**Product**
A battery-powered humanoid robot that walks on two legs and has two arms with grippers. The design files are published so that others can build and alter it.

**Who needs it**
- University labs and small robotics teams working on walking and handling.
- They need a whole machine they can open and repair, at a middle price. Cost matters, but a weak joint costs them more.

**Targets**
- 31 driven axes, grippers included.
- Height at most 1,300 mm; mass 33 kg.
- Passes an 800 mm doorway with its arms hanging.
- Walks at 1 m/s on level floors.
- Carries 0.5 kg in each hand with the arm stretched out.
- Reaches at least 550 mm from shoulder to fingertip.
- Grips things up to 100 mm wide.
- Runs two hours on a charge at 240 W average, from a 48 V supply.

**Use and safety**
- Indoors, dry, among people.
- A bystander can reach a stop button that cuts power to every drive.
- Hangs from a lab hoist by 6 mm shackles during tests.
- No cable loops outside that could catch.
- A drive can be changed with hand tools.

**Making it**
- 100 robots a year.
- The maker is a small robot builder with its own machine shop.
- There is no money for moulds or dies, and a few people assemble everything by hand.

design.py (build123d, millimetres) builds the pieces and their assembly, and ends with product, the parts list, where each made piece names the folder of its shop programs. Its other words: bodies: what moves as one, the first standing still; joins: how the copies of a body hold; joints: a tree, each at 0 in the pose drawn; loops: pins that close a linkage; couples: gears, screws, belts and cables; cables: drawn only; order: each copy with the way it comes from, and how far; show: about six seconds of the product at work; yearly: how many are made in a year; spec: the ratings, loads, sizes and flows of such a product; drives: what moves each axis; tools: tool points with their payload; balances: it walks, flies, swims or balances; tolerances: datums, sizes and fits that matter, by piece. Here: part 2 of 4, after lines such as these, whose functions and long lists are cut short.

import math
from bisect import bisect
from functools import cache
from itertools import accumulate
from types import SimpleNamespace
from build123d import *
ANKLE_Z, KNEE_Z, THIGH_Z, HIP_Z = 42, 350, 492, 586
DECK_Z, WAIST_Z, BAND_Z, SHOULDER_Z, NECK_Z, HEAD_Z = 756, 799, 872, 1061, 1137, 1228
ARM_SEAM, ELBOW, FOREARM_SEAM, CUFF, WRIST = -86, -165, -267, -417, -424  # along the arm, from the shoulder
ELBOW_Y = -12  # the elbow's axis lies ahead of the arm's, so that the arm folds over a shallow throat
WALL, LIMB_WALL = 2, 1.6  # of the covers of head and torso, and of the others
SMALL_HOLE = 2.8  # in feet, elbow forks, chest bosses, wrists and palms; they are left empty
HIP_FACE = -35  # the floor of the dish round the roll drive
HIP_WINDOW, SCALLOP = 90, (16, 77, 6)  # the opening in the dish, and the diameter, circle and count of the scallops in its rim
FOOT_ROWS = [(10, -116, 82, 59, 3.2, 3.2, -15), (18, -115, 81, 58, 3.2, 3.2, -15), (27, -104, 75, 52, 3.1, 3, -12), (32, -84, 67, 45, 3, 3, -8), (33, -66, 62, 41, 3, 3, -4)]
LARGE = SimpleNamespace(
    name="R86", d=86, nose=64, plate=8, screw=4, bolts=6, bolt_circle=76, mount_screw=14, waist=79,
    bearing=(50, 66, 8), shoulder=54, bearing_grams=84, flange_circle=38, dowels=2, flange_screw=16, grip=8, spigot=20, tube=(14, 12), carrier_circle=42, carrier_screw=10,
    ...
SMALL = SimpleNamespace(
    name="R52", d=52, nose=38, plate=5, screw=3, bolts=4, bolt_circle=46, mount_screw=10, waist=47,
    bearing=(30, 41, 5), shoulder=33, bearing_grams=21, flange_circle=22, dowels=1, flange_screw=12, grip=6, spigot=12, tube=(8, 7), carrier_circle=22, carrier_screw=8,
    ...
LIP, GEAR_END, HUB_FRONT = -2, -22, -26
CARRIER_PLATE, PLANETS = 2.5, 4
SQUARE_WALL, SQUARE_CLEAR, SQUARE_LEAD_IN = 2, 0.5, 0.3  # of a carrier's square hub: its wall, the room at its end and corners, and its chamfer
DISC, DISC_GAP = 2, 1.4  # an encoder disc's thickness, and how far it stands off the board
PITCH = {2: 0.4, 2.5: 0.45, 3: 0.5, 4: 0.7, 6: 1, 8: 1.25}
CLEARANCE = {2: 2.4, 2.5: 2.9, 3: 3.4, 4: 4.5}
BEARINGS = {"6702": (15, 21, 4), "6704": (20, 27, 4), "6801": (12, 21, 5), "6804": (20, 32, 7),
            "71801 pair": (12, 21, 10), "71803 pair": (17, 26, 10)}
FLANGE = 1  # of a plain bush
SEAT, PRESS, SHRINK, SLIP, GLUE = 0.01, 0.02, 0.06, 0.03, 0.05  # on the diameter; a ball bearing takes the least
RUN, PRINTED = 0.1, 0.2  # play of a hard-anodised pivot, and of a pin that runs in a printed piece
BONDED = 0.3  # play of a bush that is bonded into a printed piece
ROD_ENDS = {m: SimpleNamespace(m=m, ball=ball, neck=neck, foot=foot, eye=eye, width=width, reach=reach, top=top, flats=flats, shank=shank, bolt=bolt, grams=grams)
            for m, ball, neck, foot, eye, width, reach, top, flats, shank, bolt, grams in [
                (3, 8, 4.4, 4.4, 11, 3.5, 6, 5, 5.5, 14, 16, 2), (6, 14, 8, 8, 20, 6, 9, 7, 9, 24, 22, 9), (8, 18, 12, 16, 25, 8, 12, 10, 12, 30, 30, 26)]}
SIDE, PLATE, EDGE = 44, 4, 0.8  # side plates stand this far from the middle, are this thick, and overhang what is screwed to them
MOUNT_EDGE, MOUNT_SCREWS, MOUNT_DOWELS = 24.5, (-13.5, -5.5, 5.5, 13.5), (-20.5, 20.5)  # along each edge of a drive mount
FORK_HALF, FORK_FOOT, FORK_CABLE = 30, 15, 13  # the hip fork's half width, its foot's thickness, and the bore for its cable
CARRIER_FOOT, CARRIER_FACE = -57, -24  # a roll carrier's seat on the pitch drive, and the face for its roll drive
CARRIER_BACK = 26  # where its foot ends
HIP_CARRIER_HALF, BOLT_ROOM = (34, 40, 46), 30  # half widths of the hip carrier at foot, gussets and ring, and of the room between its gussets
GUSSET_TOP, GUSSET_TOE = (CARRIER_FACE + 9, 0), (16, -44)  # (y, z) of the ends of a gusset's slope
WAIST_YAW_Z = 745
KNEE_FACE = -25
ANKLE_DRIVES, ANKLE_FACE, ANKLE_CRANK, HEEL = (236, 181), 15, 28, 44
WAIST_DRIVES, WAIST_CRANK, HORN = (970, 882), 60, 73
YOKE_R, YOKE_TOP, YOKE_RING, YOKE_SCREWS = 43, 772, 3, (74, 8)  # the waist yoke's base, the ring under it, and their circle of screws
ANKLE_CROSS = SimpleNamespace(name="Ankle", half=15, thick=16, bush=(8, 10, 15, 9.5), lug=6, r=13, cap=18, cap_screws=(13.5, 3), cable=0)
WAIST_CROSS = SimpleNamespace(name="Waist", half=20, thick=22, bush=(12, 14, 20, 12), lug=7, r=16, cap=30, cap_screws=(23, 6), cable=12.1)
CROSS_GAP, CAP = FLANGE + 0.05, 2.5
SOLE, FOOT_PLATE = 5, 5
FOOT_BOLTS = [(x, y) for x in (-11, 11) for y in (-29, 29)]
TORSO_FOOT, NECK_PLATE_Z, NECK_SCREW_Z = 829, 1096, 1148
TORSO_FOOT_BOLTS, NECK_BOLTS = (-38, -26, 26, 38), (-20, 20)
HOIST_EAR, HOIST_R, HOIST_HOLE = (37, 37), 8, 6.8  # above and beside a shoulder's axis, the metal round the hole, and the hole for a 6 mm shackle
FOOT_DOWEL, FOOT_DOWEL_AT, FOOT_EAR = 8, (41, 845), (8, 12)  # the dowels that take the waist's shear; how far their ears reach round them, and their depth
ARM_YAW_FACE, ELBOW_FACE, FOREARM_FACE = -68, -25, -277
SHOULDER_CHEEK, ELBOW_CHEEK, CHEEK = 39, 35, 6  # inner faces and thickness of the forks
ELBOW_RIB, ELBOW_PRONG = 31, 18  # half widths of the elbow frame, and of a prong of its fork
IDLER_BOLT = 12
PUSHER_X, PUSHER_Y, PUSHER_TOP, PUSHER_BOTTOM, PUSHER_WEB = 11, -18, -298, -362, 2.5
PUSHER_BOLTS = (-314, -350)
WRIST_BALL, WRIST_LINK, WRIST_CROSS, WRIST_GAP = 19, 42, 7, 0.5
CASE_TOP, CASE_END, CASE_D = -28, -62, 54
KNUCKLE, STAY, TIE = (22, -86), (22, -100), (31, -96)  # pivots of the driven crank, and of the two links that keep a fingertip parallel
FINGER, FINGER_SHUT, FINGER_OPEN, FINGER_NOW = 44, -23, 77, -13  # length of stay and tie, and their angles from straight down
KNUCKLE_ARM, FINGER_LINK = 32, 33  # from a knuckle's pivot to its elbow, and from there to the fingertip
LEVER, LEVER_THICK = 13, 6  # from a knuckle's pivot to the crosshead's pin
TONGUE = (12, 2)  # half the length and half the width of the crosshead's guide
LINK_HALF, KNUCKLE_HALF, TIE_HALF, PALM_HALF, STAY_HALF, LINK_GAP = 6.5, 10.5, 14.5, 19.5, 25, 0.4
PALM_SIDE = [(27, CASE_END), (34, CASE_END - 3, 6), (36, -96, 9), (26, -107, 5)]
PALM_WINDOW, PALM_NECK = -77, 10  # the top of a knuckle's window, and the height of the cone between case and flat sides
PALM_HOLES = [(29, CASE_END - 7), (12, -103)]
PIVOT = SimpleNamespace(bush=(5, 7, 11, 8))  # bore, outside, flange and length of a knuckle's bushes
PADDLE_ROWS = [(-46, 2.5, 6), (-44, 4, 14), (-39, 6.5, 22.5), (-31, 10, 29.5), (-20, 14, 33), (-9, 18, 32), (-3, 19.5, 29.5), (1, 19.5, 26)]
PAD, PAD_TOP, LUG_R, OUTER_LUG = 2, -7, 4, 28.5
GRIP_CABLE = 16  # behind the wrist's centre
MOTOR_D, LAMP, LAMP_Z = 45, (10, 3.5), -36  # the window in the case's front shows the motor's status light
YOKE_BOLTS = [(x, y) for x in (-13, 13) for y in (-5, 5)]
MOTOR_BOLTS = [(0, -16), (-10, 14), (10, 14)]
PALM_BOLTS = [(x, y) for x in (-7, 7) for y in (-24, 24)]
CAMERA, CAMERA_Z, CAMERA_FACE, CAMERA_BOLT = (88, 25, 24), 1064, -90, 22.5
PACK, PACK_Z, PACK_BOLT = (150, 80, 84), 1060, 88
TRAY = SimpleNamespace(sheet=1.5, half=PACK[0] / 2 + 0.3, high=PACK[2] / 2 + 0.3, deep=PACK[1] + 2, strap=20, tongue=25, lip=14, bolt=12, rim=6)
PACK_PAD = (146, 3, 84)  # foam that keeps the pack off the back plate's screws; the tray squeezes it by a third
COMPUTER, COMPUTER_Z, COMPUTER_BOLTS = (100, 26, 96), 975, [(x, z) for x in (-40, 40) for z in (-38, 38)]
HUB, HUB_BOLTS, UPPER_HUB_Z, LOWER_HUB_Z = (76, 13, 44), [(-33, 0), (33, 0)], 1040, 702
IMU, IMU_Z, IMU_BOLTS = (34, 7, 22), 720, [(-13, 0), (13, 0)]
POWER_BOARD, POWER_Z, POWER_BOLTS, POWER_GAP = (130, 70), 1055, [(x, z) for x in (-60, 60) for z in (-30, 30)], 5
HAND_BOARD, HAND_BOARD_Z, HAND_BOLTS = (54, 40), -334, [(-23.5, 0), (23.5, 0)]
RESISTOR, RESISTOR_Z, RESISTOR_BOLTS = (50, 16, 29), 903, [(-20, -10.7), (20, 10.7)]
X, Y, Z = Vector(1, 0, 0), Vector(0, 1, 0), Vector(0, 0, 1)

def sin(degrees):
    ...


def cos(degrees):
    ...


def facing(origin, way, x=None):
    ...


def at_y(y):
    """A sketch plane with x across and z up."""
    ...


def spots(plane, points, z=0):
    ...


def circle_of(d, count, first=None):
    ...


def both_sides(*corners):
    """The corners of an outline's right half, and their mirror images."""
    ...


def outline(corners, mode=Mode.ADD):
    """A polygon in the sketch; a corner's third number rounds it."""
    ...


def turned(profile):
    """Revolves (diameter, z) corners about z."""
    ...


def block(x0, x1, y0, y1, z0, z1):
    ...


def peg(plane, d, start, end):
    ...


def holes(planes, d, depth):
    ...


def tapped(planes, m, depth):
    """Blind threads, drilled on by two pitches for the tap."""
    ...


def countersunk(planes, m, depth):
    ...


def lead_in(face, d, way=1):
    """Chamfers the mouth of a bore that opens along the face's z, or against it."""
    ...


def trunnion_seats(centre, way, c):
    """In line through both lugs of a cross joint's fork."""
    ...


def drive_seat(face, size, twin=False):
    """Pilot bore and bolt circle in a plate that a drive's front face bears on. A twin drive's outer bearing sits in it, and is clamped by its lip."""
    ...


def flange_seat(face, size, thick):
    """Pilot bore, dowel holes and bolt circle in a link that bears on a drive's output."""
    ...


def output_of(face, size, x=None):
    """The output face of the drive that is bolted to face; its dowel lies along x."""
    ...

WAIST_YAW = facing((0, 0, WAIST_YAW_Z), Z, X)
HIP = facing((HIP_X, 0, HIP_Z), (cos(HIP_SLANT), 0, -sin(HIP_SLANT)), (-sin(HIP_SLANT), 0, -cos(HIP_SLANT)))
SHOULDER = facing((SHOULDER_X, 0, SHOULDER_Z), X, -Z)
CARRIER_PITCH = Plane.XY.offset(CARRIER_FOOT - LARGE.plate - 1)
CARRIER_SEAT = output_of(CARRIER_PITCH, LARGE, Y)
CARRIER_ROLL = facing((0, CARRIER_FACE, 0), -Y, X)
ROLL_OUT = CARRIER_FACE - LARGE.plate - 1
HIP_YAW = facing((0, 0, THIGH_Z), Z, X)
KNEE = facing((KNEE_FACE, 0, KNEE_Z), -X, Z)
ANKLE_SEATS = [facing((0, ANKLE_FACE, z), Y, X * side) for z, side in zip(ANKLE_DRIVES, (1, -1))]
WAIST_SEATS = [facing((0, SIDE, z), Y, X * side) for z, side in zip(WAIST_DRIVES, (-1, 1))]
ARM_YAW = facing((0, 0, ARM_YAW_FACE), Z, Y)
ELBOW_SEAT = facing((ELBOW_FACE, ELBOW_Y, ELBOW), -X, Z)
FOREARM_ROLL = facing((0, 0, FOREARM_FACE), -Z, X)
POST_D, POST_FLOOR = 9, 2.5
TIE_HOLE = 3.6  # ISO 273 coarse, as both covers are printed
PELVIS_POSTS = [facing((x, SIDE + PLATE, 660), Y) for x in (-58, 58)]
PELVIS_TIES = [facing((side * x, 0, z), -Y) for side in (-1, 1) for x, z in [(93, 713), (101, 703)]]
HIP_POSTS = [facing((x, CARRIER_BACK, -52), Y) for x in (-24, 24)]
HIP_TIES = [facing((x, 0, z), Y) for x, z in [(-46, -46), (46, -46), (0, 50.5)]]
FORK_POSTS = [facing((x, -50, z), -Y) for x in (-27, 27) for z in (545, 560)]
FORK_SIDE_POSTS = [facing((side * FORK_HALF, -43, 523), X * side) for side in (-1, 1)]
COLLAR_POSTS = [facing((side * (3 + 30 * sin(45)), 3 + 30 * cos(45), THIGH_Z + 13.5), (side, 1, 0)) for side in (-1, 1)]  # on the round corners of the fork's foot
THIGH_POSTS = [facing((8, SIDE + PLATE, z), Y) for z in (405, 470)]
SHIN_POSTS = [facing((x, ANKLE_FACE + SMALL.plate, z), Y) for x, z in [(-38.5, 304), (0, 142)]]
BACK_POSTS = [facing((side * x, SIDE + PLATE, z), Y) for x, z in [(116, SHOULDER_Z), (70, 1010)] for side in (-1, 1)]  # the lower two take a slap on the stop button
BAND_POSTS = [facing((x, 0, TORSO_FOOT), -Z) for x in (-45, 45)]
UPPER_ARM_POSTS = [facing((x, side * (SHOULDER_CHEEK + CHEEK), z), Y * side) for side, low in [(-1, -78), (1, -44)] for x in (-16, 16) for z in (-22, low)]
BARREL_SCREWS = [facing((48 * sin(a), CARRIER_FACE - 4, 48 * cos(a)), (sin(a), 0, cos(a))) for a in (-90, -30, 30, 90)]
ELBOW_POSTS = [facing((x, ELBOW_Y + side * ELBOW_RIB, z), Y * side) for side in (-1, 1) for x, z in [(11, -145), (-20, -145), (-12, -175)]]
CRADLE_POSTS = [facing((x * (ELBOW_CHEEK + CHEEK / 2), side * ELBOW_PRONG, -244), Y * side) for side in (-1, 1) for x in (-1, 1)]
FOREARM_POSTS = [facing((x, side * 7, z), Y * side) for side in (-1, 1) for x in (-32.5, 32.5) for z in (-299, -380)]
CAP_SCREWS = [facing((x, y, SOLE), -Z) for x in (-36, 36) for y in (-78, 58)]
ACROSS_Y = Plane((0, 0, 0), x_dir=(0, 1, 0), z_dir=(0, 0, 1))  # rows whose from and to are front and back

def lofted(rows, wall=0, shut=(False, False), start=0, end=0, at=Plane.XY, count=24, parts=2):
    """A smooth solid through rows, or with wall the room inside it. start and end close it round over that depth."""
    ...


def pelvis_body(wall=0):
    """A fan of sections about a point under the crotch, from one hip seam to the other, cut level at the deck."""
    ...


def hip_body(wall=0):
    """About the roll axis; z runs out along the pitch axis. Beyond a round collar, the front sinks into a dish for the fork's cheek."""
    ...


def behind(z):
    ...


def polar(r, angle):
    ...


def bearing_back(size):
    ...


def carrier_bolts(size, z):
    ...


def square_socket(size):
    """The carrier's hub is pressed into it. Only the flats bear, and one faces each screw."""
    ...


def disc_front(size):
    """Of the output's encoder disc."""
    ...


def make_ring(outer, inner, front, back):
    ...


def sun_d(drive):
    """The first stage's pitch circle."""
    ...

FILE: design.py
def make_planet_carrier(drive):
    s, face, sun = drive.size, bearing_back(drive.size), sun_d(drive)
    with BuildPart() as carrier:
        add(make_ring(s.shoulder + 1, s.tube[0] + 1, face, face - CARRIER_PLATE))
        with BuildSketch(behind(face)):
            RectangleRounded(s.square.flats, s.square.flats, s.square.corner, rotation=square_socket(s).angle)
            Circle(s.square.flats / 2 - SQUARE_WALL, mode=Mode.SUBTRACT)
        extrude(amount=-s.square.high)
        chamfer(carrier.faces().sort_by(Axis.Z)[-1].outer_wire().edges(), SQUARE_LEAD_IN)
        with BuildSketch(behind(face - CARRIER_PLATE)):
            with PolarLocations((s.ring[1] + sun) / 4, PLANETS, 90 / s.bolts + 180 / PLANETS):
                Circle((s.ring[1] - sun) / 4 - 0.3)
        extrude(amount=face - CARRIER_PLATE - GEAR_END + drive.extra - 0.5)
        countersunk(carrier_bolts(s, face - CARRIER_PLATE), s.screw, CARRIER_PLATE)
    return carrier.part


def make_output_bearing(size, outer):
    bore, seat, width = size.bearing
    middle = (bore + seat) / 2
    return make_ring(seat, middle + 0.2, LIP, LIP - width) if outer else make_ring(middle - 0.2, bore, LIP, LIP - width)


# The two encoder discs lie on opposite sides of the board, each with its poles toward its own sensor. The poles are 1.5 wide at most,
# so the other disc's field, 2.8 further off, is under a hundredth of its own.
def make_rotor_magnet(size):
    return make_ring(size.disc, size.shaft[0], size.board_seat + DISC_GAP + DISC, size.board_seat + DISC_GAP)


def make_output_magnet(size):
    return make_ring(size.disc, BEARINGS[size.tail][0], disc_front(size), disc_front(size) - DISC)


# ---- Frames of pelvis and legs ----
def mount_screws(face, out=0, along=MOUNT_SCREWS):
    """The screws that hold a drive mount between two side plates."""
    return [facing(face.from_local_coords((x, side * (SIDE + out), LARGE.plate / 2)), face.y_dir * side) for side in (-1, 1) for x in along]


def mount_dowels(face, out=0):
    """They locate the mount and take its shear. Each is tight in the side plate, and can be knocked through into the mount to part them."""
    return mount_screws(face, out, MOUNT_DOWELS)


def within(frame, plane):
    """A plane of a link's own frame, in the robot's."""
    return Plane(frame.location * plane.location)


def make_drive_mount(twin=False, hoist=False):
    """With twin it takes a yaw drive."""
    (up, aside), r = HOIST_EAR, HOIST_R
    with BuildPart() as mount:
        with BuildSketch():
            outline(both_sides((MOUNT_EDGE, -SIDE), (SIDE, -20, 20), (SIDE, 20, 20), (MOUNT_EDGE, SIDE)))
            if hoist:
                outline([(-MOUNT_EDGE, -SIDE), (-up - r, -aside - r, r), (-up - r, aside + r, r), (-MOUNT_EDGE, SIDE)])
        extrude(amount=LARGE.plate)
        drive_seat(Plane.XY, LARGE, twin)
        tapped(mount_screws(Plane.XY), 4, 7.5)
        holes(mount_dowels(Plane.XY), 4 + SEAT, 8.2)
        if hoist:
            holes(spots(Plane.XY, [(-up, -aside), (-up, aside)], LARGE.plate), HOIST_HOLE, LARGE.plate)
    return mount.part


def through_plate(planes):
    """The places of screws along y, on the outer face of a back plate."""
    return spots(facing((0, SIDE + PLATE, 0), Y, X), {(round(side * p.origin.X, 3), -round(p.origin.Z, 3)) for p in planes for side in (-1, 1)})


def on_plate(points, z, y=SIDE + PLATE):
    return [facing((x, y, z + up), Y * (y / abs(y)), X) for x, up in points]


def make_pelvis_plate():
    """The same plate in front and behind."""
    hip = within(HIP, CARRIER_PITCH)
    upper, lower = (hip.from_local_coords((x, 0, LARGE.plate)) for x in (-MOUNT_EDGE, MOUNT_EDGE))
    top = WAIST_YAW_Z + LARGE.plate + EDGE
    with BuildPart() as plate:
        with BuildSketch(at_y(SIDE)):
            outline(both_sides((MOUNT_EDGE + EDGE, top), (40, upper.X + upper.Z - 40, 12), (upper.X, upper.Z), (lower.X, lower.Z), (lower.X + lower.Z - 650, 650, 12)))
            with Locations((0, 674)):
                SlotOverall(64, 22, mode=Mode.SUBTRACT)
        extrude(amount=PLATE, dir=Y)
        holes(through_plate(mount_screws(WAIST_YAW) + mount_screws(hip)), CLEARANCE[4], PLATE)
        holes(through_plate(mount_dowels(WAIST_YAW) + mount_dowels(hip)), 4 - PRESS, PLATE)
        holes(PELVIS_POSTS + on_plate(HUB_BOLTS, LOWER_HUB_Z) + on_plate(IMU_BOLTS, IMU_Z), 3, PLATE)
    return plate.part


def make_roll_carrier():
    """Turns on a shoulder's pitch drive, and holds its roll drive."""
    front, inner, half = CARRIER_FACE - LARGE.plate, CARRIER_FOOT + LARGE.grip, 31
    with BuildPart() as carrier:
        with BuildSketch(at_y(front)) as ring:
            Circle(45)
            outline(both_sides((half, CARRIER_FOOT), (half, 0)))
            fillet([v for v in ring.vertices() if -40 < v.Y < -20], 12)
        extrude(amount=LARGE.plate, dir=Y)
        with BuildSketch(at_y(CARRIER_FACE)):
            outline(both_sides((half, CARRIER_FOOT), (half, inner + 8), (half - 0.5, inner + 8), (26.8, inner, 7.2)))
        extrude(amount=CARRIER_BACK - CARRIER_FACE, dir=Y)
        drive_seat(CARRIER_ROLL, LARGE)
        flange_seat(CARRIER_SEAT, LARGE, LARGE.grip)
        holes(BARREL_SCREWS, 3, 17)
    return carrier.part


def hip_carrier_outline(gap=0):
    foot, side, ring = (half + gap for half in HIP_CARRIER_HALF)
    return both_sides((foot, CARRIER_FOOT), (side, CARRIER_FOOT + LARGE.grip, 10), (side, -37, 20), (ring, -22, 20), (ring, ring, ring - 0.5))


def make_hip_carrier():
    """A cradle round the roll drive, whose two gussets carry the hip's 200 N m of bending and 200 of twist from the ring down to the foot."""
    front, inner, back = CARRIER_FACE - LARGE.plate, CARRIER_FOOT + LARGE.grip, CARRIER_BACK
    with BuildPart() as carrier:
        with BuildSketch(at_y(front)):
            outline(hip_carrier_outline())
        extrude(amount=back - front, dir=Y)
        with BuildSketch(at_y(CARRIER_FACE)):
            Circle(LARGE.d / 2 + 0.5)
            outline(both_sides((BOLT_ROOM, inner, 7.2), (BOLT_ROOM, 0)))
        extrude(amount=back - CARRIER_FACE, dir=Y, mode=Mode.SUBTRACT)
        with BuildSketch(Plane.YZ):
            outline([(GUSSET_TOP[0], 60), (*GUSSET_TOP, 20), (*GUSSET_TOE, 20), (back + 1, GUSSET_TOE[1]), (back + 1, 60)])
        extrude(amount=60, both=True, mode=Mode.SUBTRACT)
        drive_seat(CARRIER_ROLL, LARGE, twin=True)
        flange_seat(CARRIER_SEAT, LARGE, LARGE.grip)
        tapped(HIP_POSTS, 3, 7)
    return carrier.part


def make_hip_fork():
    """Cheek and foot are thick enough for the hip's peak of 283 N m, at about 160 MPa."""
    front, back, foot = FORK_POSTS[0].origin.Y, HIP_FACE - 1, output_of(HIP_YAW, LARGE, Y)
    low, half = foot.origin.Z, FORK_HALF
    top, heel = low + FORK_FOOT, low + LARGE.grip
    with BuildPart() as fork:
        with BuildSketch(Plane.YZ):
            outline([(front, low), (33, low), (33, heel), (9, heel, 5.5), (5, top), (back, top, 6), (back, HIP_Z - 30, 6), (ROLL_OUT, HIP_Z - 25), (ROLL_OUT, HIP_Z + 32), (front, HIP_Z + 32)])
        extrude(amount=33, both=True)
        with BuildSketch(at_y(front)):
            outline(both_sides((half, low), (half, 530, 12), (32, 538, 8), (32, HIP_Z + 32, 31)))
        with_foot = extrude(amount=ROLL_OUT - front + 9, dir=Y, mode=Mode.PRIVATE).fuse(block(-33, 33, front, 33, low, top))
        add(with_foot, mode=Mode.INTERSECT)
        with BuildSketch(Plane.XY.offset(low)):
            outline(both_sides((40, front), (40, 40)))
            outline(both_sides((half, front, 9), (half, -22), (33, -4, 20), (33, 33, 30)), Mode.SUBTRACT)
        extrude(amount=FORK_FOOT, mode=Mode.SUBTRACT)
        flange_seat(facing((0, ROLL_OUT, HIP_Z), -Y, Z), LARGE, ROLL_OUT - front)
        flange_seat(foot, LARGE, FORK_FOOT)
        holes([facing((0, front, heel + FORK_CABLE / 2), -Y)], FORK_CABLE, -front - 6)  # the cable's way back to the yaw drive
        holes(FORK_POSTS, 3, ROLL_OUT - front)
        tapped(FORK_SIDE_POSTS + COLLAR_POSTS, 3, 7)
    return fork.part


def make_thigh_frame():
    """A cup for the knee drive, and two flanges that rise to the yaw drive's mount."""
    r, top, web, inner = SIDE + PLATE, THIGH_Z + LARGE.plate, -9, SIDE + RUN / 2
    with BuildPart() as frame:
        with BuildSketch(Plane.YZ.offset(KNEE_FACE - LARGE.plate)):
            with Locations((0, KNEE_Z)):
                Circle(r)
        extrude(amount=web - KNEE_FACE + LARGE.plate)
        with BuildSketch(Plane.YZ.offset(web)):
            outline(both_sides((r, KNEE_Z), (r, 435)))
            with Locations((0, KNEE_Z)):
                Circle(r)
            with Locations((0, 412)):
                SlotOverall(52, 16, mode=Mode.SUBTRACT)
            outline(both_sides((inner, 426, 8.5), (inner, 445)), Mode.SUBTRACT)
        extrude(amount=5)
        for start, end, low in [(web, 22, KNEE_Z), (-MOUNT_EDGE, MOUNT_EDGE, 452)]:
            with BuildSketch(Plane.YZ.offset(start)):
                outline([(inner, low), (r, low), (r, top), (inner + 0.6, top), (inner, top - 0.6)])
                mirror(about=Plane.YZ)
            extrude(amount=end - start)
        holes([facing((0, 0, KNEE_Z), X)], LARGE.d + 1, -KNEE_FACE)
        drive_seat(KNEE, LARGE)
        holes(mount_screws(HIP_YAW, PLATE), CLEARANCE[4], PLATE)
        holes(mount_dowels(HIP_YAW, PLATE), 4 - PRESS, PLATE)
        holes([facing((p.origin.X, side * r, p.origin.Z), Y * side) for p in THIGH_POSTS for side in (-1, 1)], 3, PLATE)
    return frame.part


def make_shin_frame(side=1):
    """A cheek on the knee drive, a web for the two ankle drives, and a fork for the ankle cross."""
    knee, half, c = output_of(KNEE, LARGE), ANKLE_FACE + SMALL.plate, ANKLE_CROSS
    inner, lug = knee.origin.X, c.half + CROSS_GAP
    outer, fork = inner - LARGE.grip, lug + c.lug
    with BuildPart() as frame:
        with BuildSketch(at_y(-30)):
            outline([(outer, KNEE_Z + 30), (outer, 165, 30), (-fork, 85, 30), (-fork, 20), (-lug, 20), (-lug, 66, 8.5), (lug, 66, 8.5), (lug, 20), (fork, 20), (fork, 85, 30),
                     (33, 150, 30), (33, 265, 12), (inner, 265, 8.5), (inner, KNEE_Z + 30)])
            outline([(-17, 76, 8.5), (17, 76, 8.5), (25, 135, 8.5), (-29, 135, 8.5)], Mode.SUBTRACT)
        extrude(amount=60, dir=Y)
        with BuildSketch(Plane.YZ):
            outline(both_sides((c.r, ANKLE_Z - c.r, c.r - 0.5), (c.r, 62, 20), (half, 125, 30), (half, 312, 20), (27, 335, 20), (27, KNEE_Z + 27, 26)))
        extrude(amount=50, both=True, mode=Mode.INTERSECT)
        with BuildSketch(at_y(ANKLE_FACE)):
            outline([(inner, 149, 8.5), (28.5, 149, 8.5), (28.5, 250), (40, 250), (40, 280), (inner, 280)])
        extrude(amount=50, dir=-Y, mode=Mode.SUBTRACT)
        add(block(0, 40, -30, 0, 149, 280), mode=Mode.SUBTRACT)
        with BuildSketch(Plane.YZ.offset(outer)):
            outline(both_sides((16, 182, 8.5), (16, 250, 8.5)))
        extrude(amount=5, mode=Mode.SUBTRACT)
        flange_seat(knee, LARGE, LARGE.grip)
        for seat in ANKLE_SEATS:
            drive_seat(seat, SMALL)
        trunnion_seats((0, 0, ANKLE_Z), X, c)
        tapped(SHIN_POSTS, 3, 7)
        if side < 0:
            mirror(about=Plane.XZ, mode=Mode.REPLACE)
    return frame.part


def cross_faces(centre, c):
    return [facing(Vector(centre) + way * c.half, way) for way in (X, -X, Y, -Y)]


def make_cross(c):
    with BuildPart() as cross:
        with BuildSketch():
            arm = c.thick / 2
            outline(both_sides((arm, -c.half), (c.half, -arm), (c.half, arm), (arm, c.half)))
            if c.cable:
                Circle(c.cable / 2, mode=Mode.SUBTRACT)
        extrude(amount=c.thick / 2, both=True)
        holes(cross_faces((0, 0, 0), c), c.bush[1] - PRESS, c.half)
        for face in cross_faces((0, 0, 0), c):
            lead_in(face, c.bush[1])
        for way in (Z, -Z) if c.cable else ():
            lead_in(facing(way * c.thick / 2, way), c.cable)
    return cross.part


def make_bush(c):
    """Pressed into the cross as far as its flange, which runs on the lug."""
    bore, d, flange, length = c.bush
    with BuildPart() as bush:
        turned([(flange, FLANGE), (flange, 0), (d, 0), (d, FLANGE - length + 0.4), (d - 0.6, FLANGE - length), (bore + PRESS, FLANGE - length), (bore + PRESS, FLANGE - 0.4), (bore + 0.8, FLANGE)])
    return bush.part


def trunnion_profile(c):
    """It slides through the lug into its bush, and is drawn out again by its cap."""
    d, length = c.bush[0] - PRESS, c.lug + c.bush[3] - 0.5
    return [(0, CAP), (c.cap - 1, CAP), (c.cap, CAP - 0.5), (c.cap, 0), (d, 0), (d, 0.8 - length), (d - 1.6, -length), (0, -length)]


def make_trunnion(c):
    with BuildPart() as pin:
        turned(trunnion_profile(c))
        holes(spots(Plane.XY, circle_of(*c.cap_screws), CAP), CLEARANCE[2.5], CAP)
    return pin.part


def make_crank(size, length, end):
    with BuildPart() as crank:
        with BuildSketch():
            hub, tip = size.bearing[0] / 2 + 0.5, end.flats - 1
            lean = math.degrees(math.acos((hub - tip) / length))
            Circle(hub)
            with Locations((length, 0)):
                Circle(tip)
            outline([(x + r * cos(lean), way * r * sin(lean)) for x, r, way in [(0, hub, -1), (length, tip, -1), (length, tip, 1), (0, hub, 1)]])
        extrude(amount=size.grip)
        flange_seat(Plane.XY, size, size.grip)
        holes([Plane((length, 0, size.grip))], end.m, size.grip)
    return crank.part


def rod_profile(end, centres):
    """Between two rod ends; z = 0 is the centre of the lower ball. Each thread ends in a relief."""
    m, p, d = end.m, PITCH[end.m], end.m + 2
    half = [(0, -1.5 * m - 1), (m - 1.4 * p, -1.5 * m - 1), (m, -1.5 * m - 1 + 0.7 * p), (m, -2), (m - 1.5 * p, -2), (m - 1.5 * p, 0), (d, 0)]
    return [*((w, centres - end.shank - z) for w, z in half), *((w, end.shank + z) for w, z in reversed(half))]


def make_rod(end, centres):
    with BuildPart() as rod:
        turned(rod_profile(end, centres))
    return rod.part


def foot_outline(inset):
    _, front, back, half, *_ = FOOT_ROWS[0]
    return both_sides((half - inset, front + inset, 46 - inset), (half - inset, back - inset, 44 - inset))


def make_sole():
    with BuildPart() as sole:
        with BuildSketch():
            outline(foot_outline(3))
            with Locations(*FOOT_BOLTS, *((p.origin.X, p.origin.Y) for p in CAP_SCREWS)):  # the screws' way out
                Circle(5, mode=Mode.SUBTRACT)
        extrude(amount=SOLE)
    return sole.part


def make_foot_plate():
    with BuildPart() as plate:
        with BuildSketch(Plane.XY.offset(SOLE)):
            outline(foot_outline(1.5))
            with Locations(*((x, y) for x in (-35, 35) for y in (-34, 22))):  # windows between the ribs
                RectangleRounded(24, 48, 8, mode=Mode.SUBTRACT)
            with Locations((0, -84)):
                RectangleRounded(38, 40, 14, mode=Mode.SUBTRACT)
            with Locations((0, 62)):
                RectangleRounded(44, 20, 8, mode=Mode.SUBTRACT)
            Circle(14, mode=Mode.SUBTRACT)
        extrude(amount=FOOT_PLATE)
        countersunk([facing((x, y, SOLE), -Z) for x, y in FOOT_BOLTS], 4, FOOT_PLATE)
        countersunk(CAP_SCREWS, 3, FOOT_PLATE)
    return plate.part


def make_foot_bracket():
    c, low, post = ANKLE_CROSS, SOLE + FOOT_PLATE, ANKLE_CRANK - ROD_ENDS[6].reach
    lug = c.half + CROSS_GAP
    with BuildPart() as bracket:
        with BuildSketch(Plane.XY.offset(low)):
            outline(both_sides((post, -35, 6), (post, HEEL + 7)))
        extrude(amount=7)
        for y in (-lug - c.lug, lug):
            with BuildSketch(at_y(y)):
                outline(both_sides((c.r, low), (c.r, ANKLE_Z + c.r, c.r - 0.5)))
            extrude(amount=c.lug, dir=Y)
        with BuildSketch(at_y(HEEL - 7)):
            outline(both_sides((post, low), (post, ANKLE_Z + 7, 4), (9.5, ANKLE_Z + 7), (9.5, ANKLE_Z - 14, 8.5)))
        extrude(amount=14, dir=Y)
        trunnion_seats((0, 0, ANKLE_Z), Y, c)
        holes([facing((side * post, HEEL, ANKLE_Z), X * side) for side in (-1, 1)], 6, 10)
        holes([facing((x, y, low), -Z) for x, y in FOOT_BOLTS], 4, 7)
    return bracket.part


# ---- Frames of waist and torso ----
def yoke_screws(z):
    """None stands in the arm that carries the loop."""
    return spots(Plane.XY, [(x, y) for x, y in circle_of(*YOKE_SCREWS) if y < 20], z)

def make_waist_yoke():
    """Turns on the yaw drive: two lugs for the cross, and behind them the loop that the rods push against."""
    c, seat, side = WAIST_CROSS, output_of(WAIST_YAW, LARGE, Y), WAIST_CRANK - ROD_ENDS[8].reach
    lug, low, top = c.half + CROSS_GAP, seat.origin.Z + LARGE.grip, YOKE_TOP
    with BuildPart() as yoke:
        with BuildSketch(seat):
            Circle(LARGE.bearing[0] / 2)
        extrude(amount=LARGE.grip)
        with BuildSketch(Plane.XY.offset(low)):
            outline(both_sides((YOKE_R, -YOKE_R, 42), (YOKE_R, 14, 42), (24, 42, 20), (24, HORN + 8)))
        extrude(amount=top - low)
        for y in (-lug - c.lug, lug):
            with BuildSketch(at_y(y)):
                outline(both_sides((c.r, low), (c.r, WAIST_Z + c.r, c.r - 0.5)))
            extrude(amount=c.lug, dir=Y)
        with BuildSketch(at_y(HORN - 8)):
            outline(both_sides((side, low, 23), (side, 817, 10)))
            outline(both_sides((side - 13, 779, 8.5), (side - 13, 803, 8.5)), Mode.SUBTRACT)
        extrude(amount=16, dir=Y)
        flange_seat(seat, LARGE, top - seat.origin.Z)
        trunnion_seats((0, 0, WAIST_Z), Y, c)
        rear_screws = spots(facing((0, HORN + 8, WAIST_Z), Y, Z), circle_of(*c.cap_screws))
        holes([p for p in rear_screws if p.origin.Z > WAIST_Z + 1], 5.2, 16)  # the key's way to the rear trunnion's upper screws
        holes([facing((way * side, HORN, WAIST_Z), X * way) for way in (-1, 1)], 8, 21)
        holes(yoke_screws(top), CLEARANCE[3], top - low)
    return yoke.part


def make_waist_ring():
    """Narrows the gap between yoke and deck."""
    top = output_of(WAIST_YAW, LARGE).origin.Z + LARGE.grip
    with BuildPart() as ring:
        add(make_ring(2 * YOKE_R - 2, LARGE.bearing[0] + 1, top, top - YOKE_RING))
        holes(yoke_screws(top), 3, YOKE_RING)
    return ring.part


def foot_screws(out=0):
    return [facing((x, side * (SIDE + out), TORSO_FOOT + 4), Y * side) for side in (-1, 1) for x in TORSO_FOOT_BOLTS]


def foot_dowels(way, out=0):
    """Tight in the front (way -1) or back plate. Each can be knocked through its ear of the torso bracket to part them."""
    x, z = FOOT_DOWEL_AT
    return [facing((side * x, way * (SIDE + out), z), Y * way) for side in (-1, 1)]


def neck_screws(out=0):
    return [facing((x, side * (SIDE + out), NECK_PLATE_Z + 4), Y * side) for side in (-1, 1) for x in NECK_BOLTS]


def make_torso_bracket():
    c = WAIST_CROSS
    lug, (ear_x, ear_z), (reach, deep) = c.half + CROSS_GAP, FOOT_DOWEL_AT, FOOT_EAR
    with BuildPart() as bracket:
        with BuildSketch(Plane.XY.offset(TORSO_FOOT)):
            RectangleRounded(104, 2 * SIDE, 6)
            RectangleRounded(38, 76, 8.5, mode=Mode.SUBTRACT)
        extrude(amount=8)
        with BuildSketch(Plane.XY.offset(TORSO_FOOT)):
            RectangleRounded(104, 2 * SIDE, 6)
            Rectangle(2 * (ear_x - reach), 2 * SIDE, mode=Mode.SUBTRACT)
            Rectangle(104, 2 * (SIDE - deep), mode=Mode.SUBTRACT)
        extrude(amount=ear_z + reach - TORSO_FOOT)
        for x in (-lug - c.lug, lug):
            with BuildSketch(Plane.YZ.offset(x)):
                outline(both_sides((10, WAIST_Z - c.r, 15), (SIDE, TORSO_FOOT)))
            extrude(amount=c.lug)
        trunnion_seats((0, 0, WAIST_Z), X, c)
        tapped(foot_screws(), 4, 7.5)
        holes(foot_dowels(-1) + foot_dowels(1), FOOT_DOWEL + SEAT, deep)
        holes(BAND_POSTS, 3, 8)
    return bracket.part


def torso_plate(y):
    """The T that both torso plates share, from y back. The rear one is wider under its arms, for the cover's posts."""
    end, arm = within(SHOULDER, CARRIER_PITCH).origin.X + LARGE.plate + EDGE, MOUNT_EDGE + EDGE
    armpit = [(50, 990, 30), (72, 1018, 20), (92, SHOULDER_Z - arm, 20)] if y < 0 else [(50, 996, 10), (76, 1004, 6), (82, SHOULDER_Z - arm, 12)]
    with BuildSketch(at_y(y)) as shape:
        outline(both_sides((42, TORSO_FOOT - EDGE, 10), (52, FOOT_DOWEL_AT[1] - 4, 10), (52, FOOT_DOWEL_AT[1] + 8, 20), (46, 875, 30), *armpit, (end, SHOULDER_Z - arm), (end, SHOULDER_Z + arm), (80, SHOULDER_Z + arm, 20),
                           (62, NECK_PLATE_Z + 10, 12)))
    extrude(shape.sketch, amount=PLATE, dir=Y)
    holes([p.offset(y - SIDE) for p in through_plate(mount_dowels(within(SHOULDER, CARRIER_PITCH)))], 4 - PRESS, PLATE)


def make_front_plate():
    y = -SIDE - PLATE
    with BuildPart() as plate:
        torso_plate(y)
        with BuildSketch(at_y(y)):
            for z, height in [(864, 40), (COMPUTER_Z, 84)]:
                with Locations((0, z)):
                    RectangleRounded(62, height, 10)
            with Locations((-54, 1066), (54, 1066)):
                RectangleRounded(30, 34, 8.5)
        extrude(amount=PLATE, dir=Y, mode=Mode.SUBTRACT)
        holes([p.offset(-2 * SIDE - PLATE) for p in through_plate(mount_screws(within(SHOULDER, CARRIER_PITCH)) + foot_screws())], CLEARANCE[4], PLATE)
        holes(foot_dowels(-1, PLATE), FOOT_DOWEL - PRESS, PLATE)
        countersunk(neck_screws(PLATE)[:2], 4, PLATE)
        holes(on_plate(COMPUTER_BOLTS, COMPUTER_Z, y) + on_plate(HUB_BOLTS, UPPER_HUB_Z, y) + on_plate(RESISTOR_BOLTS, RESISTOR_Z, y), 3, PLATE)
        holes(on_plate([(-CAMERA_BOLT, 0), (CAMERA_BOLT, 0)], CAMERA_Z + 2, y), CLEARANCE[3], PLATE)
    return plate.part


def pack_screws():
    return on_plate([(x, z) for x in (-PACK_BOLT, PACK_BOLT) for z in (-TRAY.bolt, TRAY.bolt)], PACK_Z)


def make_back_plate():
    with BuildPart() as plate:
        torso_plate(SIDE)
        with BuildSketch(at_y(SIDE + PLATE)):
            low, (upper, lower) = TORSO_FOOT + 8.5, WAIST_DRIVES  # just above the heads of the foot's screws
            outline(both_sides((50, low, 6), (50, FOOT_DOWEL_AT[1] + 9, 15), (44, lower - 10, 30), (44, upper + 44, 43.5)))
        extrude(amount=LARGE.plate - PLATE, dir=Y)
        with BuildSketch(at_y(SIDE)):
            with Locations((0, POWER_Z)):
                RectangleRounded(90, 50, 10)
        extrude(amount=PLATE, dir=Y, mode=Mode.SUBTRACT)
        for seat in WAIST_SEATS:
            drive_seat(seat, LARGE)
        holes(through_plate(mount_screws(within(SHOULDER, CARRIER_PITCH)) + foot_screws()), CLEARANCE[4], PLATE)
        holes(foot_dowels(1, LARGE.plate), FOOT_DOWEL - PRESS, LARGE.plate)
        countersunk(neck_screws(PLATE)[2:], 4, PLATE)
        holes(BACK_POSTS + pack_screws() + on_plate(POWER_BOLTS, POWER_Z), 3, PLATE)
    return plate.part


def make_neck_plate():
    top = NECK_PLATE_Z + 8
    with BuildPart() as plate:
        with BuildSketch(Plane.XY.offset(NECK_PLATE_Z)):
            RectangleRounded(56, 2 * SIDE, 3)
            Circle(10, mode=Mode.SUBTRACT)
            with Locations((0, -28), (0, 28)):
                SlotOverall(26, 14, mode=Mode.SUBTRACT)
        extrude(amount=8)
        lead_in(Plane.XY.offset(top), 20)
        tapped(neck_screws(), 4, 9.5)
    return plate.part


def neck_profile():
    top, seat = 1170, NECK_PLATE_Z + 8
    return [(23, top), (24, top - 0.5), (24, seat), (20 + SHRINK, seat), (20 + SHRINK, NECK_PLATE_Z + 0.5), (19, NECK_PLATE_Z), (14, NECK_PLATE_Z), (14, top)]


def make_neck_post():
    with BuildPart() as post:
        turned(neck_profile())
        holes([facing((0, 12, NECK_SCREW_Z), Y)], 3, 7)
    return post.part


def make_pack_pad():
    with BuildPart() as pad:
        with BuildSketch(at_y(SIDE + PLATE + TRAY.deep - PACK[1])):
            with Locations((0, PACK_Z)):
                RectangleRounded(PACK_PAD[0], PACK_PAD[2], 4)
        extrude(amount=PACK_PAD[1])
    return pad.part


def make_pack_tray():
    """A hat of sheet over the battery, with a lip above and below it."""
    t, half, back, high = TRAY.sheet, TRAY.half, SIDE + PLATE + TRAY.deep, TRAY.high
    with BuildPart() as tray:
        with BuildSketch(Plane.XY.offset(PACK_Z)):
            y = SIDE + PLATE
            outline(both_sides((half, back, t), (half, y, 2 * t), (PACK_BOLT + TRAY.rim, y), (PACK_BOLT + TRAY.rim, y + t), (half + t, y + t, t), (half + t, back + t, 2 * t)))
        extrude(amount=TRAY.strap, both=True)
        with BuildSketch(Plane.YZ):
            outline([(back - TRAY.lip, PACK_Z - high), (back, PACK_Z - high, t), (back, PACK_Z + high, t), (back - TRAY.lip, PACK_Z + high), (back - TRAY.lip, PACK_Z + high + t),
                     (back + t, PACK_Z + high + t, 2 * t), (back + t, PACK_Z - high - t, 2 * t), (back - TRAY.lip, PACK_Z - high - t)])
        extrude(amount=TRAY.tongue, both=True)
        holes([p.offset(t) for p in pack_screws()], CLEARANCE[3], t)
    return tray.part


# ---- Frames of the arms ----
def shoulder_idler_screws():
    return [facing((x, SHOULDER_CHEEK + CHEEK / 2, ARM_YAW_FACE + SMALL.plate + 1), -Z) for x in (-IDLER_BOLT, IDLER_BOLT)]


def elbow_idler_screws():
    return [facing((ELBOW_CHEEK + CHEEK / 2, y, FOREARM_FACE - SMALL.plate), -Z) for y in (-IDLER_BOLT, IDLER_BOLT)]


def make_shoulder_fork():
    seat, inner = output_of(ARM_YAW, SMALL), -SHOULDER_CHEEK
    outer, low, top = inner - CHEEK, seat.origin.Z, seat.origin.Z + SMALL.grip
    with BuildPart() as fork:
        with BuildSketch(Plane.YZ):
            outline([(outer, -84), (inner, -84), (inner, low, 5.2), (-outer, low), (-outer, top), (inner, top, 5.2), (inner, -34, 5.2), (ROLL_OUT, -27), (ROLL_OUT, 30), (outer, 30)])
        extrude(amount=26, both=True)
        with BuildSketch(at_y(outer)):
            outline(both_sides((22, -84, 4), (22, -36, 20), (26, -16, 20), (26, 26, 25)))
        extrude(amount=-2 * outer, dir=Y, mode=Mode.INTERSECT)
        flange_seat(facing((0, ROLL_OUT, 0), -Y, Z), LARGE, ROLL_OUT - outer)
        flange_seat(seat, SMALL, SMALL.grip)
        tapped(UPPER_ARM_POSTS[:4], 3, 7)
        countersunk(shoulder_idler_screws(), 3, SMALL.grip)
    return fork.part


def idler_cheek(face, size, corners):
    """A flat cheek that stands on a fork's base and holds an idler bearing; face is its inner side, with z up."""
    d = BEARINGS[size.idler][1]
    with BuildSketch(face) as shape:
        outline(corners)
    extrude(shape.sketch, amount=CHEEK, dir=face.z_dir)
    holes([face.offset(CHEEK)], d - 3, CHEEK)
    holes([face.offset(CHEEK - 1)], d - SEAT, CHEEK - 1)
    lead_in(face, d, -1)


def make_shoulder_cheek():
    with BuildPart() as cheek:
        foot = output_of(ARM_YAW, SMALL).origin.Z + SMALL.grip
        idler_cheek(facing((0, SHOULDER_CHEEK, 0), Y, -X), LARGE, both_sides((22, foot), (22, -35, 20), (25, -19, 12), (25, 25, 24)))
        holes(UPPER_ARM_POSTS[4:], 3, CHEEK)
        tapped([p.offset(-SMALL.grip) for p in shoulder_idler_screws()], 3, 7)
    return cheek.part


def handed(side):
    """The right arm's piece is the mirror image of the left one's."""
    if side < 0:
        mirror(about=Plane.XZ, mode=Mode.REPLACE)


def make_elbow_frame(side=1):
    """Holds the arm's yaw drive above and the elbow drive below; between them it is a cranked channel that wraps the yaw drive."""
    outer, top, rib, web = ELBOW_FACE - SMALL.plate, ARM_YAW_FACE + SMALL.plate, ELBOW_RIB, 4
    inner, edge, bend, low, end = rib - web, -16, -126, -140, -179
    cranked = lambda half, z, r=(): [(half, z, *r), (half, bend, *r), (ELBOW_Y + half, low), (ELBOW_Y + half, end - 30), (ELBOW_Y - half, end - 30), (ELBOW_Y - half, low, *r), (-half, bend), (-half, z, *r)]
    with BuildPart() as frame:
        with BuildSketch(Plane.YZ.offset(outer)):
            outline([(*corner, 5.2) if k in (2, 6) else corner for k, corner in enumerate(cranked(rib, top))])
            outline([(-60, top), (60, top), (60, end), *((ELBOW_Y + y, *z) for y, *z in both_sides((rib, end), (18, ELBOW - 29, 15))), (-60, end)], Mode.INTERSECT)
        extrude(amount=edge - outer)
        for y in (ELBOW_Y - rib, ELBOW_Y + inner):
            add(block(edge, 16, y, y + web, end, low))
        seat = [(20, ARM_YAW_FACE, 7.2), (20, bend - 6, 7.2), *cranked(inner, 0, [7.2])[2:6], (-20, bend + 8), (-20, ARM_YAW_FACE, 7.2)]
        for floor, corners in [(-22, cranked(inner, ARM_YAW_FACE, [7.2])), (ELBOW_FACE, seat), (ELBOW_FACE - 1.5, both_sides((13, ARM_YAW_FACE, 7.5), (13, -132, 7.5)))]:  # room for both drives
            with BuildSketch(Plane.YZ.offset(floor)):
                outline(corners)
            extrude(amount=edge - floor, dir=X, mode=Mode.SUBTRACT)
        with BuildSketch(Plane.XY.offset(ARM_YAW_FACE)):
            outline([(outer, -rib), (edge, -rib), (29, -29, 28), (29, 29, 28), (edge, rib), (outer, rib)])
        extrude(amount=SMALL.plate)
        with BuildSketch(Plane.YZ.offset(outer)):  # room for the cover's corners
            outline([(24, top), (24, low), (50, low), (50, top)])
            outline([(-32, bend + 9), (-32, low, 7.2), (-50, low - 15), (-50, bend + 9)])
        extrude(amount=2.5, dir=X, mode=Mode.SUBTRACT)
        for gap, depth in [(0.7, ARM_SEAM), (2.7, ARM_YAW_FACE)]:  # it turns inside the shoulder fork's cheek and its fillet
            add(make_ring(100, 2 * (SHOULDER_CHEEK - gap), top, depth), mode=Mode.SUBTRACT)
        drive_seat(ARM_YAW, SMALL)
        drive_seat(ELBOW_SEAT, SMALL)
        holes(ELBOW_POSTS, 3, web)
        handed(side)
    return frame.part


def prong(foot):
    """The (y, z) outline of either side of the elbow fork, which leans forward to the axis."""
    edge = lambda y: [(y, foot), (y, -232, 40), (ELBOW_Y + y, ELBOW - 20, 40), (ELBOW_Y + y, ELBOW + ELBOW_PRONG, ELBOW_PRONG - 0.5)]
    return edge(ELBOW_PRONG) + edge(-ELBOW_PRONG)[::-1]


def make_elbow_fork(side=1):
    seat, inner, half = output_of(ELBOW_SEAT, SMALL), -ELBOW_CHEEK, ELBOW_PRONG
    outer, low = inner - CHEEK, FOREARM_FACE - SMALL.plate
    with BuildPart() as fork:
        with BuildSketch(at_y(0)):
            outline([(outer, low), (-outer, low), (-outer, FOREARM_FACE), (inner, FOREARM_FACE, 5.2), (inner, ELBOW - 22, 5.2), (seat.origin.X, ELBOW - 16), (seat.origin.X, ELBOW + half), (outer, ELBOW + half)])
        extrude(amount=half - ELBOW_Y, both=True)
        with BuildSketch(Plane.YZ):
            outline(prong(low))
        extrude(amount=-outer, both=True, mode=Mode.INTERSECT)
        with BuildSketch(Plane.XY.offset(low)):
            outline(both_sides((16, -29, 20), (-outer, -half), (-outer, half), (16, 29, 20)))
        extrude(amount=SMALL.plate)
        flange_seat(seat, SMALL, seat.origin.X - outer)
        drive_seat(FOREARM_ROLL, SMALL)
        tapped([p for p in CRADLE_POSTS if p.origin.X < 0], 3, 7)
        countersunk(elbow_idler_screws(), 3, SMALL.plate)
        handed(side)
    return fork.part


def make_elbow_cheek(side=1):
    with BuildPart() as cheek:
        idler_cheek(facing((ELBOW_CHEEK, ELBOW_Y, ELBOW), X, Y), SMALL, [(y - ELBOW_Y, z - ELBOW, *r) for y, z, *r in prong(FOREARM_FACE)])
        with BuildSketch(Plane.YZ.offset(ELBOW_CHEEK)):
            SlotCenterPoint((ELBOW_Y / 2, -209), (ELBOW_Y / 4, -221), 18)
        extrude(amount=CHEEK, mode=Mode.SUBTRACT)
        tapped([p for p in CRADLE_POSTS if p.origin.X > 0], 3, 7)
        tapped([p.offset(-SMALL.plate) for p in elbow_idler_screws()], 3, 8)
        handed(side)
    return cheek.part


def pusher_screws(x):
    return [facing((x, PUSHER_WEB, z), Y) for z in PUSHER_BOLTS]


def hand_board_posts():
    return [facing((x, PUSHER_WEB, HAND_BOARD_Z + z), Y) for x, z in HAND_BOLTS]


def make_forearm_frame():
    """A web with two rails, between a pad on the roll drive and the wrist's fork. A bar across the top ties the rails to the pad."""
    seat, rail, lug = output_of(FOREARM_ROLL, SMALL, Y), FOREARM_POSTS[-1].origin.Y, WRIST_CROSS + WRIST_GAP
    top, under = seat.origin.Z, seat.origin.Z - SMALL.grip
    with BuildPart() as frame:
        with BuildSketch(at_y(-rail)):
            outline(both_sides((37, top, 4), (37, -386, 5), (12, -400, 8), (12, WRIST - 6), (lug, WRIST - 6), (lug, WRIST + 13, 3.2)))
            outline(both_sides((6.3, under, 3.2), (6.3, -306, 3.2)), Mode.SUBTRACT)
            outline(both_sides((16, -360, 5.2), (16, -388, 5.2)), Mode.SUBTRACT)
        extrude(amount=2 * rail, dir=Y)
        for way in (-1, 1):
            with BuildSketch(at_y(way * PUSHER_WEB)):
                outline(both_sides((27, under, 5.2), (27, -404)))
            extrude(amount=rail, dir=Y * way, mode=Mode.SUBTRACT)
        with BuildSketch(Plane.YZ):
            outline(both_sides((rail, top), (rail, WRIST + 12), (6, WRIST + 6), (6, WRIST - 6, 5.5)))
        extrude(amount=40, both=True, mode=Mode.INTERSECT)
        add(block(-17, 17, -16, 16, under, top))
        flange_seat(seat, SMALL, SMALL.grip)
        holes([Plane.XY.offset(under)], SMALL.spigot, 4)
        holes(FOREARM_POSTS[4:], 3, 2 * rail)
        holes(pusher_screws(-PUSHER_X) + pusher_screws(PUSHER_X), CLEARANCE[3], 2 * PUSHER_WEB)
        holes(hand_board_posts(), 3, 2 * PUSHER_WEB)
        holes([facing((12, 0, WRIST), X)], 4 + RUN, 24)
    return frame.part


def make_wrist_cross():
    with BuildPart() as cross:
        with BuildSketch():
            outline(both_sides((4, -WRIST_CROSS), (WRIST_CROSS, -4), (WRIST_CROSS, 4), (4, WRIST_CROSS)))
        extrude(amount=4.5, both=True)
        holes([facing(way * WRIST_CROSS, way) for way in (X, Y)], 4 - PRESS, 2 * WRIST_CROSS)
    return cross.part


def make_wrist_yoke():
    lug, bar, top = WRIST_CROSS + WRIST_GAP, WRIST_BALL - ROD_ENDS[3].reach, CASE_TOP + 10
    with BuildPart() as yoke:
        with BuildSketch(Plane.XY.offset(CASE_TOP)):
            outline(both_sides((bar, PUSHER_Y - 5), (19, -6, 15), (19, 21, 18)))
        extrude(amount=top - CASE_TOP)
        with BuildSketch(Plane.XY.offset(top)):
            outline(both_sides((bar, PUSHER_Y - 5), (bar, PUSHER_Y + 3), (5.5, -lug)))
            outline(both_sides((6, lug), (6, 12)))
        extrude(amount=5 - top)
        holes([facing((0, 12, 0), Y)], 4 + RUN, 17 - PUSHER_Y)
        holes([Plane.XY.offset(top)], 9, top - CASE_TOP)
        holes([Plane((0, GRIP_CABLE, top))], 5, top - CASE_TOP)
        holes(spots(Plane.XY, YOKE_BOLTS, top), CLEARANCE[3], top - CASE_TOP)
        holes(spots(Plane.XY, YOKE_BOLTS, top), 6.2, 3)
        tapped([facing((side * bar, PUSHER_Y, 0), X * side) for side in (-1, 1)], 3, 6)
        holes([facing((x, PUSHER_Y - 5, CASE_TOP + 5), -Y) for x in (-8, 0, 8)], SMALL_HOLE, 3)
    return yoke.part


# ---- The gripper. Its links are drawn for the rear finger, hanging straight from their upper pins. ----
def case_profile():
    return [(CASE_D - 3, CASE_TOP), (CASE_D, CASE_TOP - 1.5), (CASE_D, CASE_END), (MOTOR_D, CASE_END), (MOTOR_D, CASE_TOP - 6), (9, CASE_TOP - 6), (9, CASE_TOP)]


def lamp_window(gap=0):
    with BuildSketch(at_y(0)) as window:
        with Locations((0, LAMP_Z)):
            SlotOverall(LAMP[0] - gap, LAMP[1] - gap)
    return Solid.extrude(window.sketch.face(), -Y * CASE_D)


def make_gripper_lamp():
    with BuildPart() as lamp:
        add(lamp_window(PRINTED / 2))
        add(make_ring(CASE_D, MOTOR_D + 1, CASE_TOP, CASE_END), mode=Mode.INTERSECT)
    return lamp.part


def make_gripper_case():
    with BuildPart() as case:
        turned(case_profile())
        add(lamp_window(), mode=Mode.SUBTRACT)
        holes(spots(Plane.XY, YOKE_BOLTS, CASE_TOP), 3, 6)
        holes([Plane((0, GRIP_CABLE, CASE_TOP))], 5, 6)
        countersunk(spots(Plane.XY, MOTOR_BOLTS, CASE_TOP), 3, 6)
        tapped([facing((x, y, CASE_END), -Z) for x, y in PALM_BOLTS], 2.5, 7)
    return case.part


def across_hand(y, z, x):
    """The end of a pin that lies across the hand."""
    return facing((x, y, z), X * math.copysign(1, x))


def make_palm():
    """Flat cheeks under a round neck. The crosshead runs in its pocket, and the knuckles come out of its windows."""
    end, window, room = PALM_SIDE[-1][1], KNUCKLE_HALF + LINK_GAP, TIE_HALF + LINK_GAP
    _, seat, flange, _ = PIVOT.bush
    with BuildPart() as palm:
        with BuildSketch(Plane.YZ):
            outline(both_sides(*PALM_SIDE))
        extrude(amount=PALM_HALF, both=True)
        chamfer([e for e in palm.edges() if abs(e.center().X) > PALM_HALF - 0.1 and e.center().Z < CASE_END - 0.1], 1)
        turned([(0, CASE_END), (CASE_D, CASE_END), (CASE_D, CASE_END - 2), (2 * PALM_HALF - 1, CASE_END - PALM_NECK), (0, CASE_END - PALM_NECK)])
        add(block(-8.5, 8.5, -16, 16, end, CASE_END), mode=Mode.SUBTRACT)
        with BuildSketch(Plane.XY.offset(end)):
            Rectangle(2 * TONGUE[0] + 1, 2 * TONGUE[1] + 0.5)
        extrude(amount=CASE_END - end, mode=Mode.SUBTRACT)
        for way in (-1, 1):
            with BuildSketch(at_y(way * 14)):
                outline(both_sides((room, end - 1), (room, TIE[1] + 4.5), (window, TIE[1] + 4.5), (window, PALM_WINDOW, 3)))
            extrude(amount=30, dir=Y * way, mode=Mode.SUBTRACT)
        holes([across_hand(way * y, z, PALM_HALF) for way in (-1, 1) for y, z in (STAY, TIE)], 3 + PRINTED, 2 * PALM_HALF)
        pivots = [across_hand(way * KNUCKLE[0], KNUCKLE[1], side * PALM_HALF) for way in (-1, 1) for side in (-1, 1)]
        holes(pivots, seat + BONDED, PALM_HALF)  # each pair of bushes is bonded in with epoxy, in line on a mandrel
        holes(pivots, flange + PRINTED, FLANGE)
        holes([across_hand(way * y, z, side * PALM_HALF) for y, z in PALM_HOLES for way in (-1, 1) for side in (-1, 1)], SMALL_HOLE, 3)
        holes(spots(Plane.XY, PALM_BOLTS, CASE_END), CLEARANCE[2.5], 4)
        holes(spots(Plane.XY, PALM_BOLTS, CASE_END - 4), 5.2, CASE_END - PALM_WINDOW)
    return palm.part


def swung(pivot, length, angle):
    """The far end of a link, in the rear finger's (y, z)."""
    return pivot[0] + length * sin(angle), pivot[1] - length * cos(angle)


def knuckle_angle(angle):
    """From straight down, when stay and tie stand at angle."""
    y, z = (p - k for p, k in zip(swung(TIE, FINGER, angle), KNUCKLE))
    span = math.hypot(y, z)
    return math.degrees(math.atan2(y, -z) + math.acos((KNUCKLE_ARM**2 + span**2 - FINGER_LINK**2) / (2 * KNUCKLE_ARM * span)))


KNUCKLE_MIDDLE = (knuckle_angle(FINGER_SHUT) + knuckle_angle(FINGER_OPEN)) / 2  # here its lever is level


def make_knuckle():
    """A crank with a fork for the finger link, and a slotted lever for the crosshead's pin."""
    tilt, slot = 180 - KNUCKLE_MIDDLE, LINK_HALF + LINK_GAP
    with BuildPart() as knuckle:
        with BuildSketch(Plane.YZ):
            Circle(5)
            with Locations((0, -KNUCKLE_ARM / 2)):
                SlotCenterToCenter(KNUCKLE_ARM, 8, rotation=90)
            fillet([v for v in vertices() if -4 < v.Y < -2], 6)
        extrude(amount=KNUCKLE_HALF, both=True)
        with BuildSketch(Plane.YZ):
            with Locations(polar((LEVER + 4.5) / 2, tilt)):
                Rectangle(LEVER + 4.5, 7.4, rotation=tilt)
            with Locations(polar(LEVER + 4, tilt)):
                SlotCenterToCenter(9, 3 + RUN, rotation=tilt, mode=Mode.SUBTRACT)
        extrude(amount=LEVER_THICK / 2, both=True)
        with BuildSketch(at_y(-5)):
            outline(both_sides((slot, -KNUCKLE_ARM - 5), (slot, 7.5 - KNUCKLE_ARM, 3.2)))
        extrude(amount=10, dir=Y, mode=Mode.SUBTRACT)
        holes([across_hand(0, 0, KNUCKLE_HALF)], PIVOT.bush[0] - PRESS, 2 * KNUCKLE_HALF)
        holes([across_hand(0, -KNUCKLE_ARM, KNUCKLE_HALF)], 3 + RUN, 2 * KNUCKLE_HALF)
    return knuckle.part


def make_finger_link():
    """Bowed outward, to clear the tie. Both its pins are tight in it."""
    r, bow = 3.5, 2.5
    with BuildPart() as link:
        with BuildSketch(Plane.YZ):
            with BuildLine() as middle:
                ThreePointArc((0, 0), (bow, -FINGER_LINK / 2), (0, -FINGER_LINK))
            SlotArc(middle.edge(), 2 * r)
        extrude(amount=LINK_HALF, both=True)
        holes([across_hand(0, z, LINK_HALF) for z in (0, -FINGER_LINK)], 3 - PRESS, 2 * LINK_HALF)
    return link.part


def h_link(inner, outer, width, web, pins):
    """Two legs and the web between them; web: from and to along the link. pins: the upper and the lower hole."""
    with BuildSketch(Plane.YZ) as leg:
        with Locations((0, -FINGER / 2)):
            SlotCenterToCenter(FINGER, width, rotation=90)
    extrude(leg.sketch, amount=outer, both=True)
    with BuildSketch(at_y(-width)) as forks:
        outline(both_sides((inner, 10), (inner, -web[0], 3.2)))
        outline(both_sides((inner, -FINGER - 10), (inner, -web[1], 3.2)))
    extrude(forks.sketch, amount=2 * width, dir=Y, mode=Mode.SUBTRACT)
    for z, d in zip((0, -FINGER), pins):
        holes([across_hand(0, z, outer)], d, 2 * outer)


def make_stay():
    """Its legs lie outside the palm. Both its pins are tight in it."""
    with BuildPart() as stay:
        h_link(PALM_HALF + LINK_GAP, STAY_HALF, 6, (16, 29), (3 - PRESS, 3 - PRESS))
        add(block(-PALM_HALF + 3.2, PALM_HALF - 3.2, 2, 4, -30, -15), mode=Mode.SUBTRACT)  # room for the tie
    return stay.part


def make_tie():
    """Lies inside the palm's cheeks, parallel to the stay. Its two upper pins are tight in it."""
    with BuildPart() as tie:
        h_link(KNUCKLE_HALF + LINK_GAP, TIE_HALF, 6, (15, 26), (3 - PRESS, 3 + RUN))
    return tie.part


def make_crosshead():
    """Its tongues run in the palm, and keep side loads off the lead screw."""
    pin = KNUCKLE[0] - LEVER
    with BuildPart() as head:
        with BuildSketch():
            wing = [(6, -pin - 3.5, 1), (6, -TONGUE[1], 1.6), (TONGUE[0], -TONGUE[1], 1)]
            outline(both_sides(*wing, *((x, -y, r) for x, y, r in reversed(wing))))
            with Locations((0, -pin - 3.4), (0, pin + 3.4)):
                RectangleRounded(LEVER_THICK + 0.6, 2 * pin, 1.6, mode=Mode.SUBTRACT)
        extrude(amount=3.5, both=True)
        holes([Plane.XY.offset(3.5)], 3, 7)
        holes([facing((6, y, 0), X) for y in (-pin, pin)], 3 - PRESS, 12)
    return head.part


def pad_face():
    """From a stay's lower pin to the face of the pad, which meets the other one when shut."""
    return -STAY[0] - FINGER * sin(FINGER_SHUT)


def make_fingertip(rows):
    """About the stay's lower pin. Its lugs stand between the links; the paddle has one more to each side."""
    face, tie = pad_face() + PAD, (TIE[0] - STAY[0], TIE[1] - STAY[1])
    at_stay, at_tie = ((0, 0), [(-LUG_R, 0), (-LUG_R, -7), (LUG_R, -7), (LUG_R, 0)]), (tie, [(tie[0] - LUG_R, tie[1]), (1, -7), (7, -7), (tie[0] + LUG_R * cos(25), tie[1] - LUG_R * sin(25))])
    lugs = [(LINK_HALF, KNUCKLE_HALF, [at_tie]), (TIE_HALF, PALM_HALF, [at_stay, at_tie]), *[(STAY_HALF, OUTER_LUG, [at_stay])] * (rows is PADDLE_ROWS)]
    with BuildPart() as tip:
        add(lofted([(z, face - 4, face + thick, half + 0.5, 2.5, 3.4, face - 1.5) for z, thick, half in rows], at=ACROSS_Y, count=8))
        split(bisect_by=at_y(face), keep=Keep.BOTTOM)
        add(block(-STAY_HALF - LINK_GAP, STAY_HALF + LINK_GAP, face - 1, 30, -LUG_R - 0.5, 10), mode=Mode.SUBTRACT)  # room for the links as they swing
        for inner, outer, eyes in lugs:
            with BuildSketch(Plane.YZ.offset(inner + LINK_GAP), Plane.YZ.offset(-outer)):
                for pin, root in eyes:
                    outline(root)
                    with Locations(pin):
                        Circle(LUG_R)
            extrude(amount=outer - inner - LINK_GAP, dir=X)
        holes([across_hand(0, 0, 40)], 3 + PRINTED, 80)
        holes([across_hand(*tie, PALM_HALF)], 3 + PRINTED, 2 * PALM_HALF)
    return tip.part


def make_finger_pad(rows):
    """It follows its tip's outline."""
    side = [(half - 1, z + 0.3) for z, _, half in rows[2:] if z < PAD_TOP]
    with BuildPart() as pad:
        with BuildSketch(at_y(pad_face())):
            with BuildLine():
                rim = Spline(*reversed(side), (0, rows[0][0] + 0.3), *((-x, z) for x, z in side))
                Line(rim @ 1, rim @ 0)
            make_face()
        extrude(amount=PAD, dir=Y)
    return pad.part


# ---- Covers, printed in tough resin. Each is cut from its link's skin; where left and right differ, the right one is mirrored. ----
def shell(body, posts=(), ties=(), openings=(), ribs=(), wall=LIMB_WALL):
    """A link's skin as a wall, with a boss and a sunk hole for each screw."""
    bosses = [peg(p, POST_D, 0, 110) for p in posts] + [peg(p, POST_D, -110, 110) for p in ties] + list(ribs)
    room = body(wall).cut(*bosses) if bosses else body(wall)
    with BuildPart() as skin:
        add(body())
        add(room, mode=Mode.SUBTRACT, clean=False)
        add([*(screw_way(p) for p in posts), *(screw_way(p, TIE_HOLE) for p in ties), *(peg(p, 4, -7, 0) for p in ties), *openings], mode=Mode.SUBTRACT, clean=False)
    return skin.part


def screw_way(plane, d=CLEARANCE[3]):
    return peg(plane, d, 0, POST_FLOOR).fuse(peg(plane, 6.4, POST_FLOOR, 120))

def half(whole, way, side=1, y=0):
    """The front (way -1) or back (way 1) of a shell, mirrored for side -1."""
    with BuildPart() as cover:
        add(whole, clean=False)
        split(bisect_by=facing((0, y, 0), Y * way))
        if side < 0:
            mirror(about=Plane.XZ, mode=Mode.REPLACE)
    return cover.part


def prism(plane, corners, length):
    """A rounded outline pushed from its plane, as a cutter."""
    with BuildSketch(plane) as shape:
        outline(corners)
    return Solid.extrude(shape.sketch.face(), plane.z_dir * length)


@cache
def pelvis_shell():
    return shell(pelvis_body, PELVIS_POSTS, PELVIS_TIES, [peg(Plane.XY.offset(DECK_Z), LARGE.bearing[0] + 4, -5, 5)])


def make_pelvis_cover(way):
    return half(pelvis_shell(), way)


@cache
def hip_shell():
    flat = facing((0, HIP_FACE, 0), -Y, X)
    window = peg(flat, HIP_WINDOW, -6, 9).fuse(*(peg(p, SCALLOP[0], -6, 9) for p in spots(flat, circle_of(*SCALLOP[1:], 0))))
    carrier = prism(at_y(HIP_FACE + 6), hip_carrier_outline(0.4), 3.3)
    return shell(hip_body, HIP_POSTS, HIP_TIES, [window.fuse(carrier)])


def make_hip_cover(way):
    return half(hip_shell(), way)
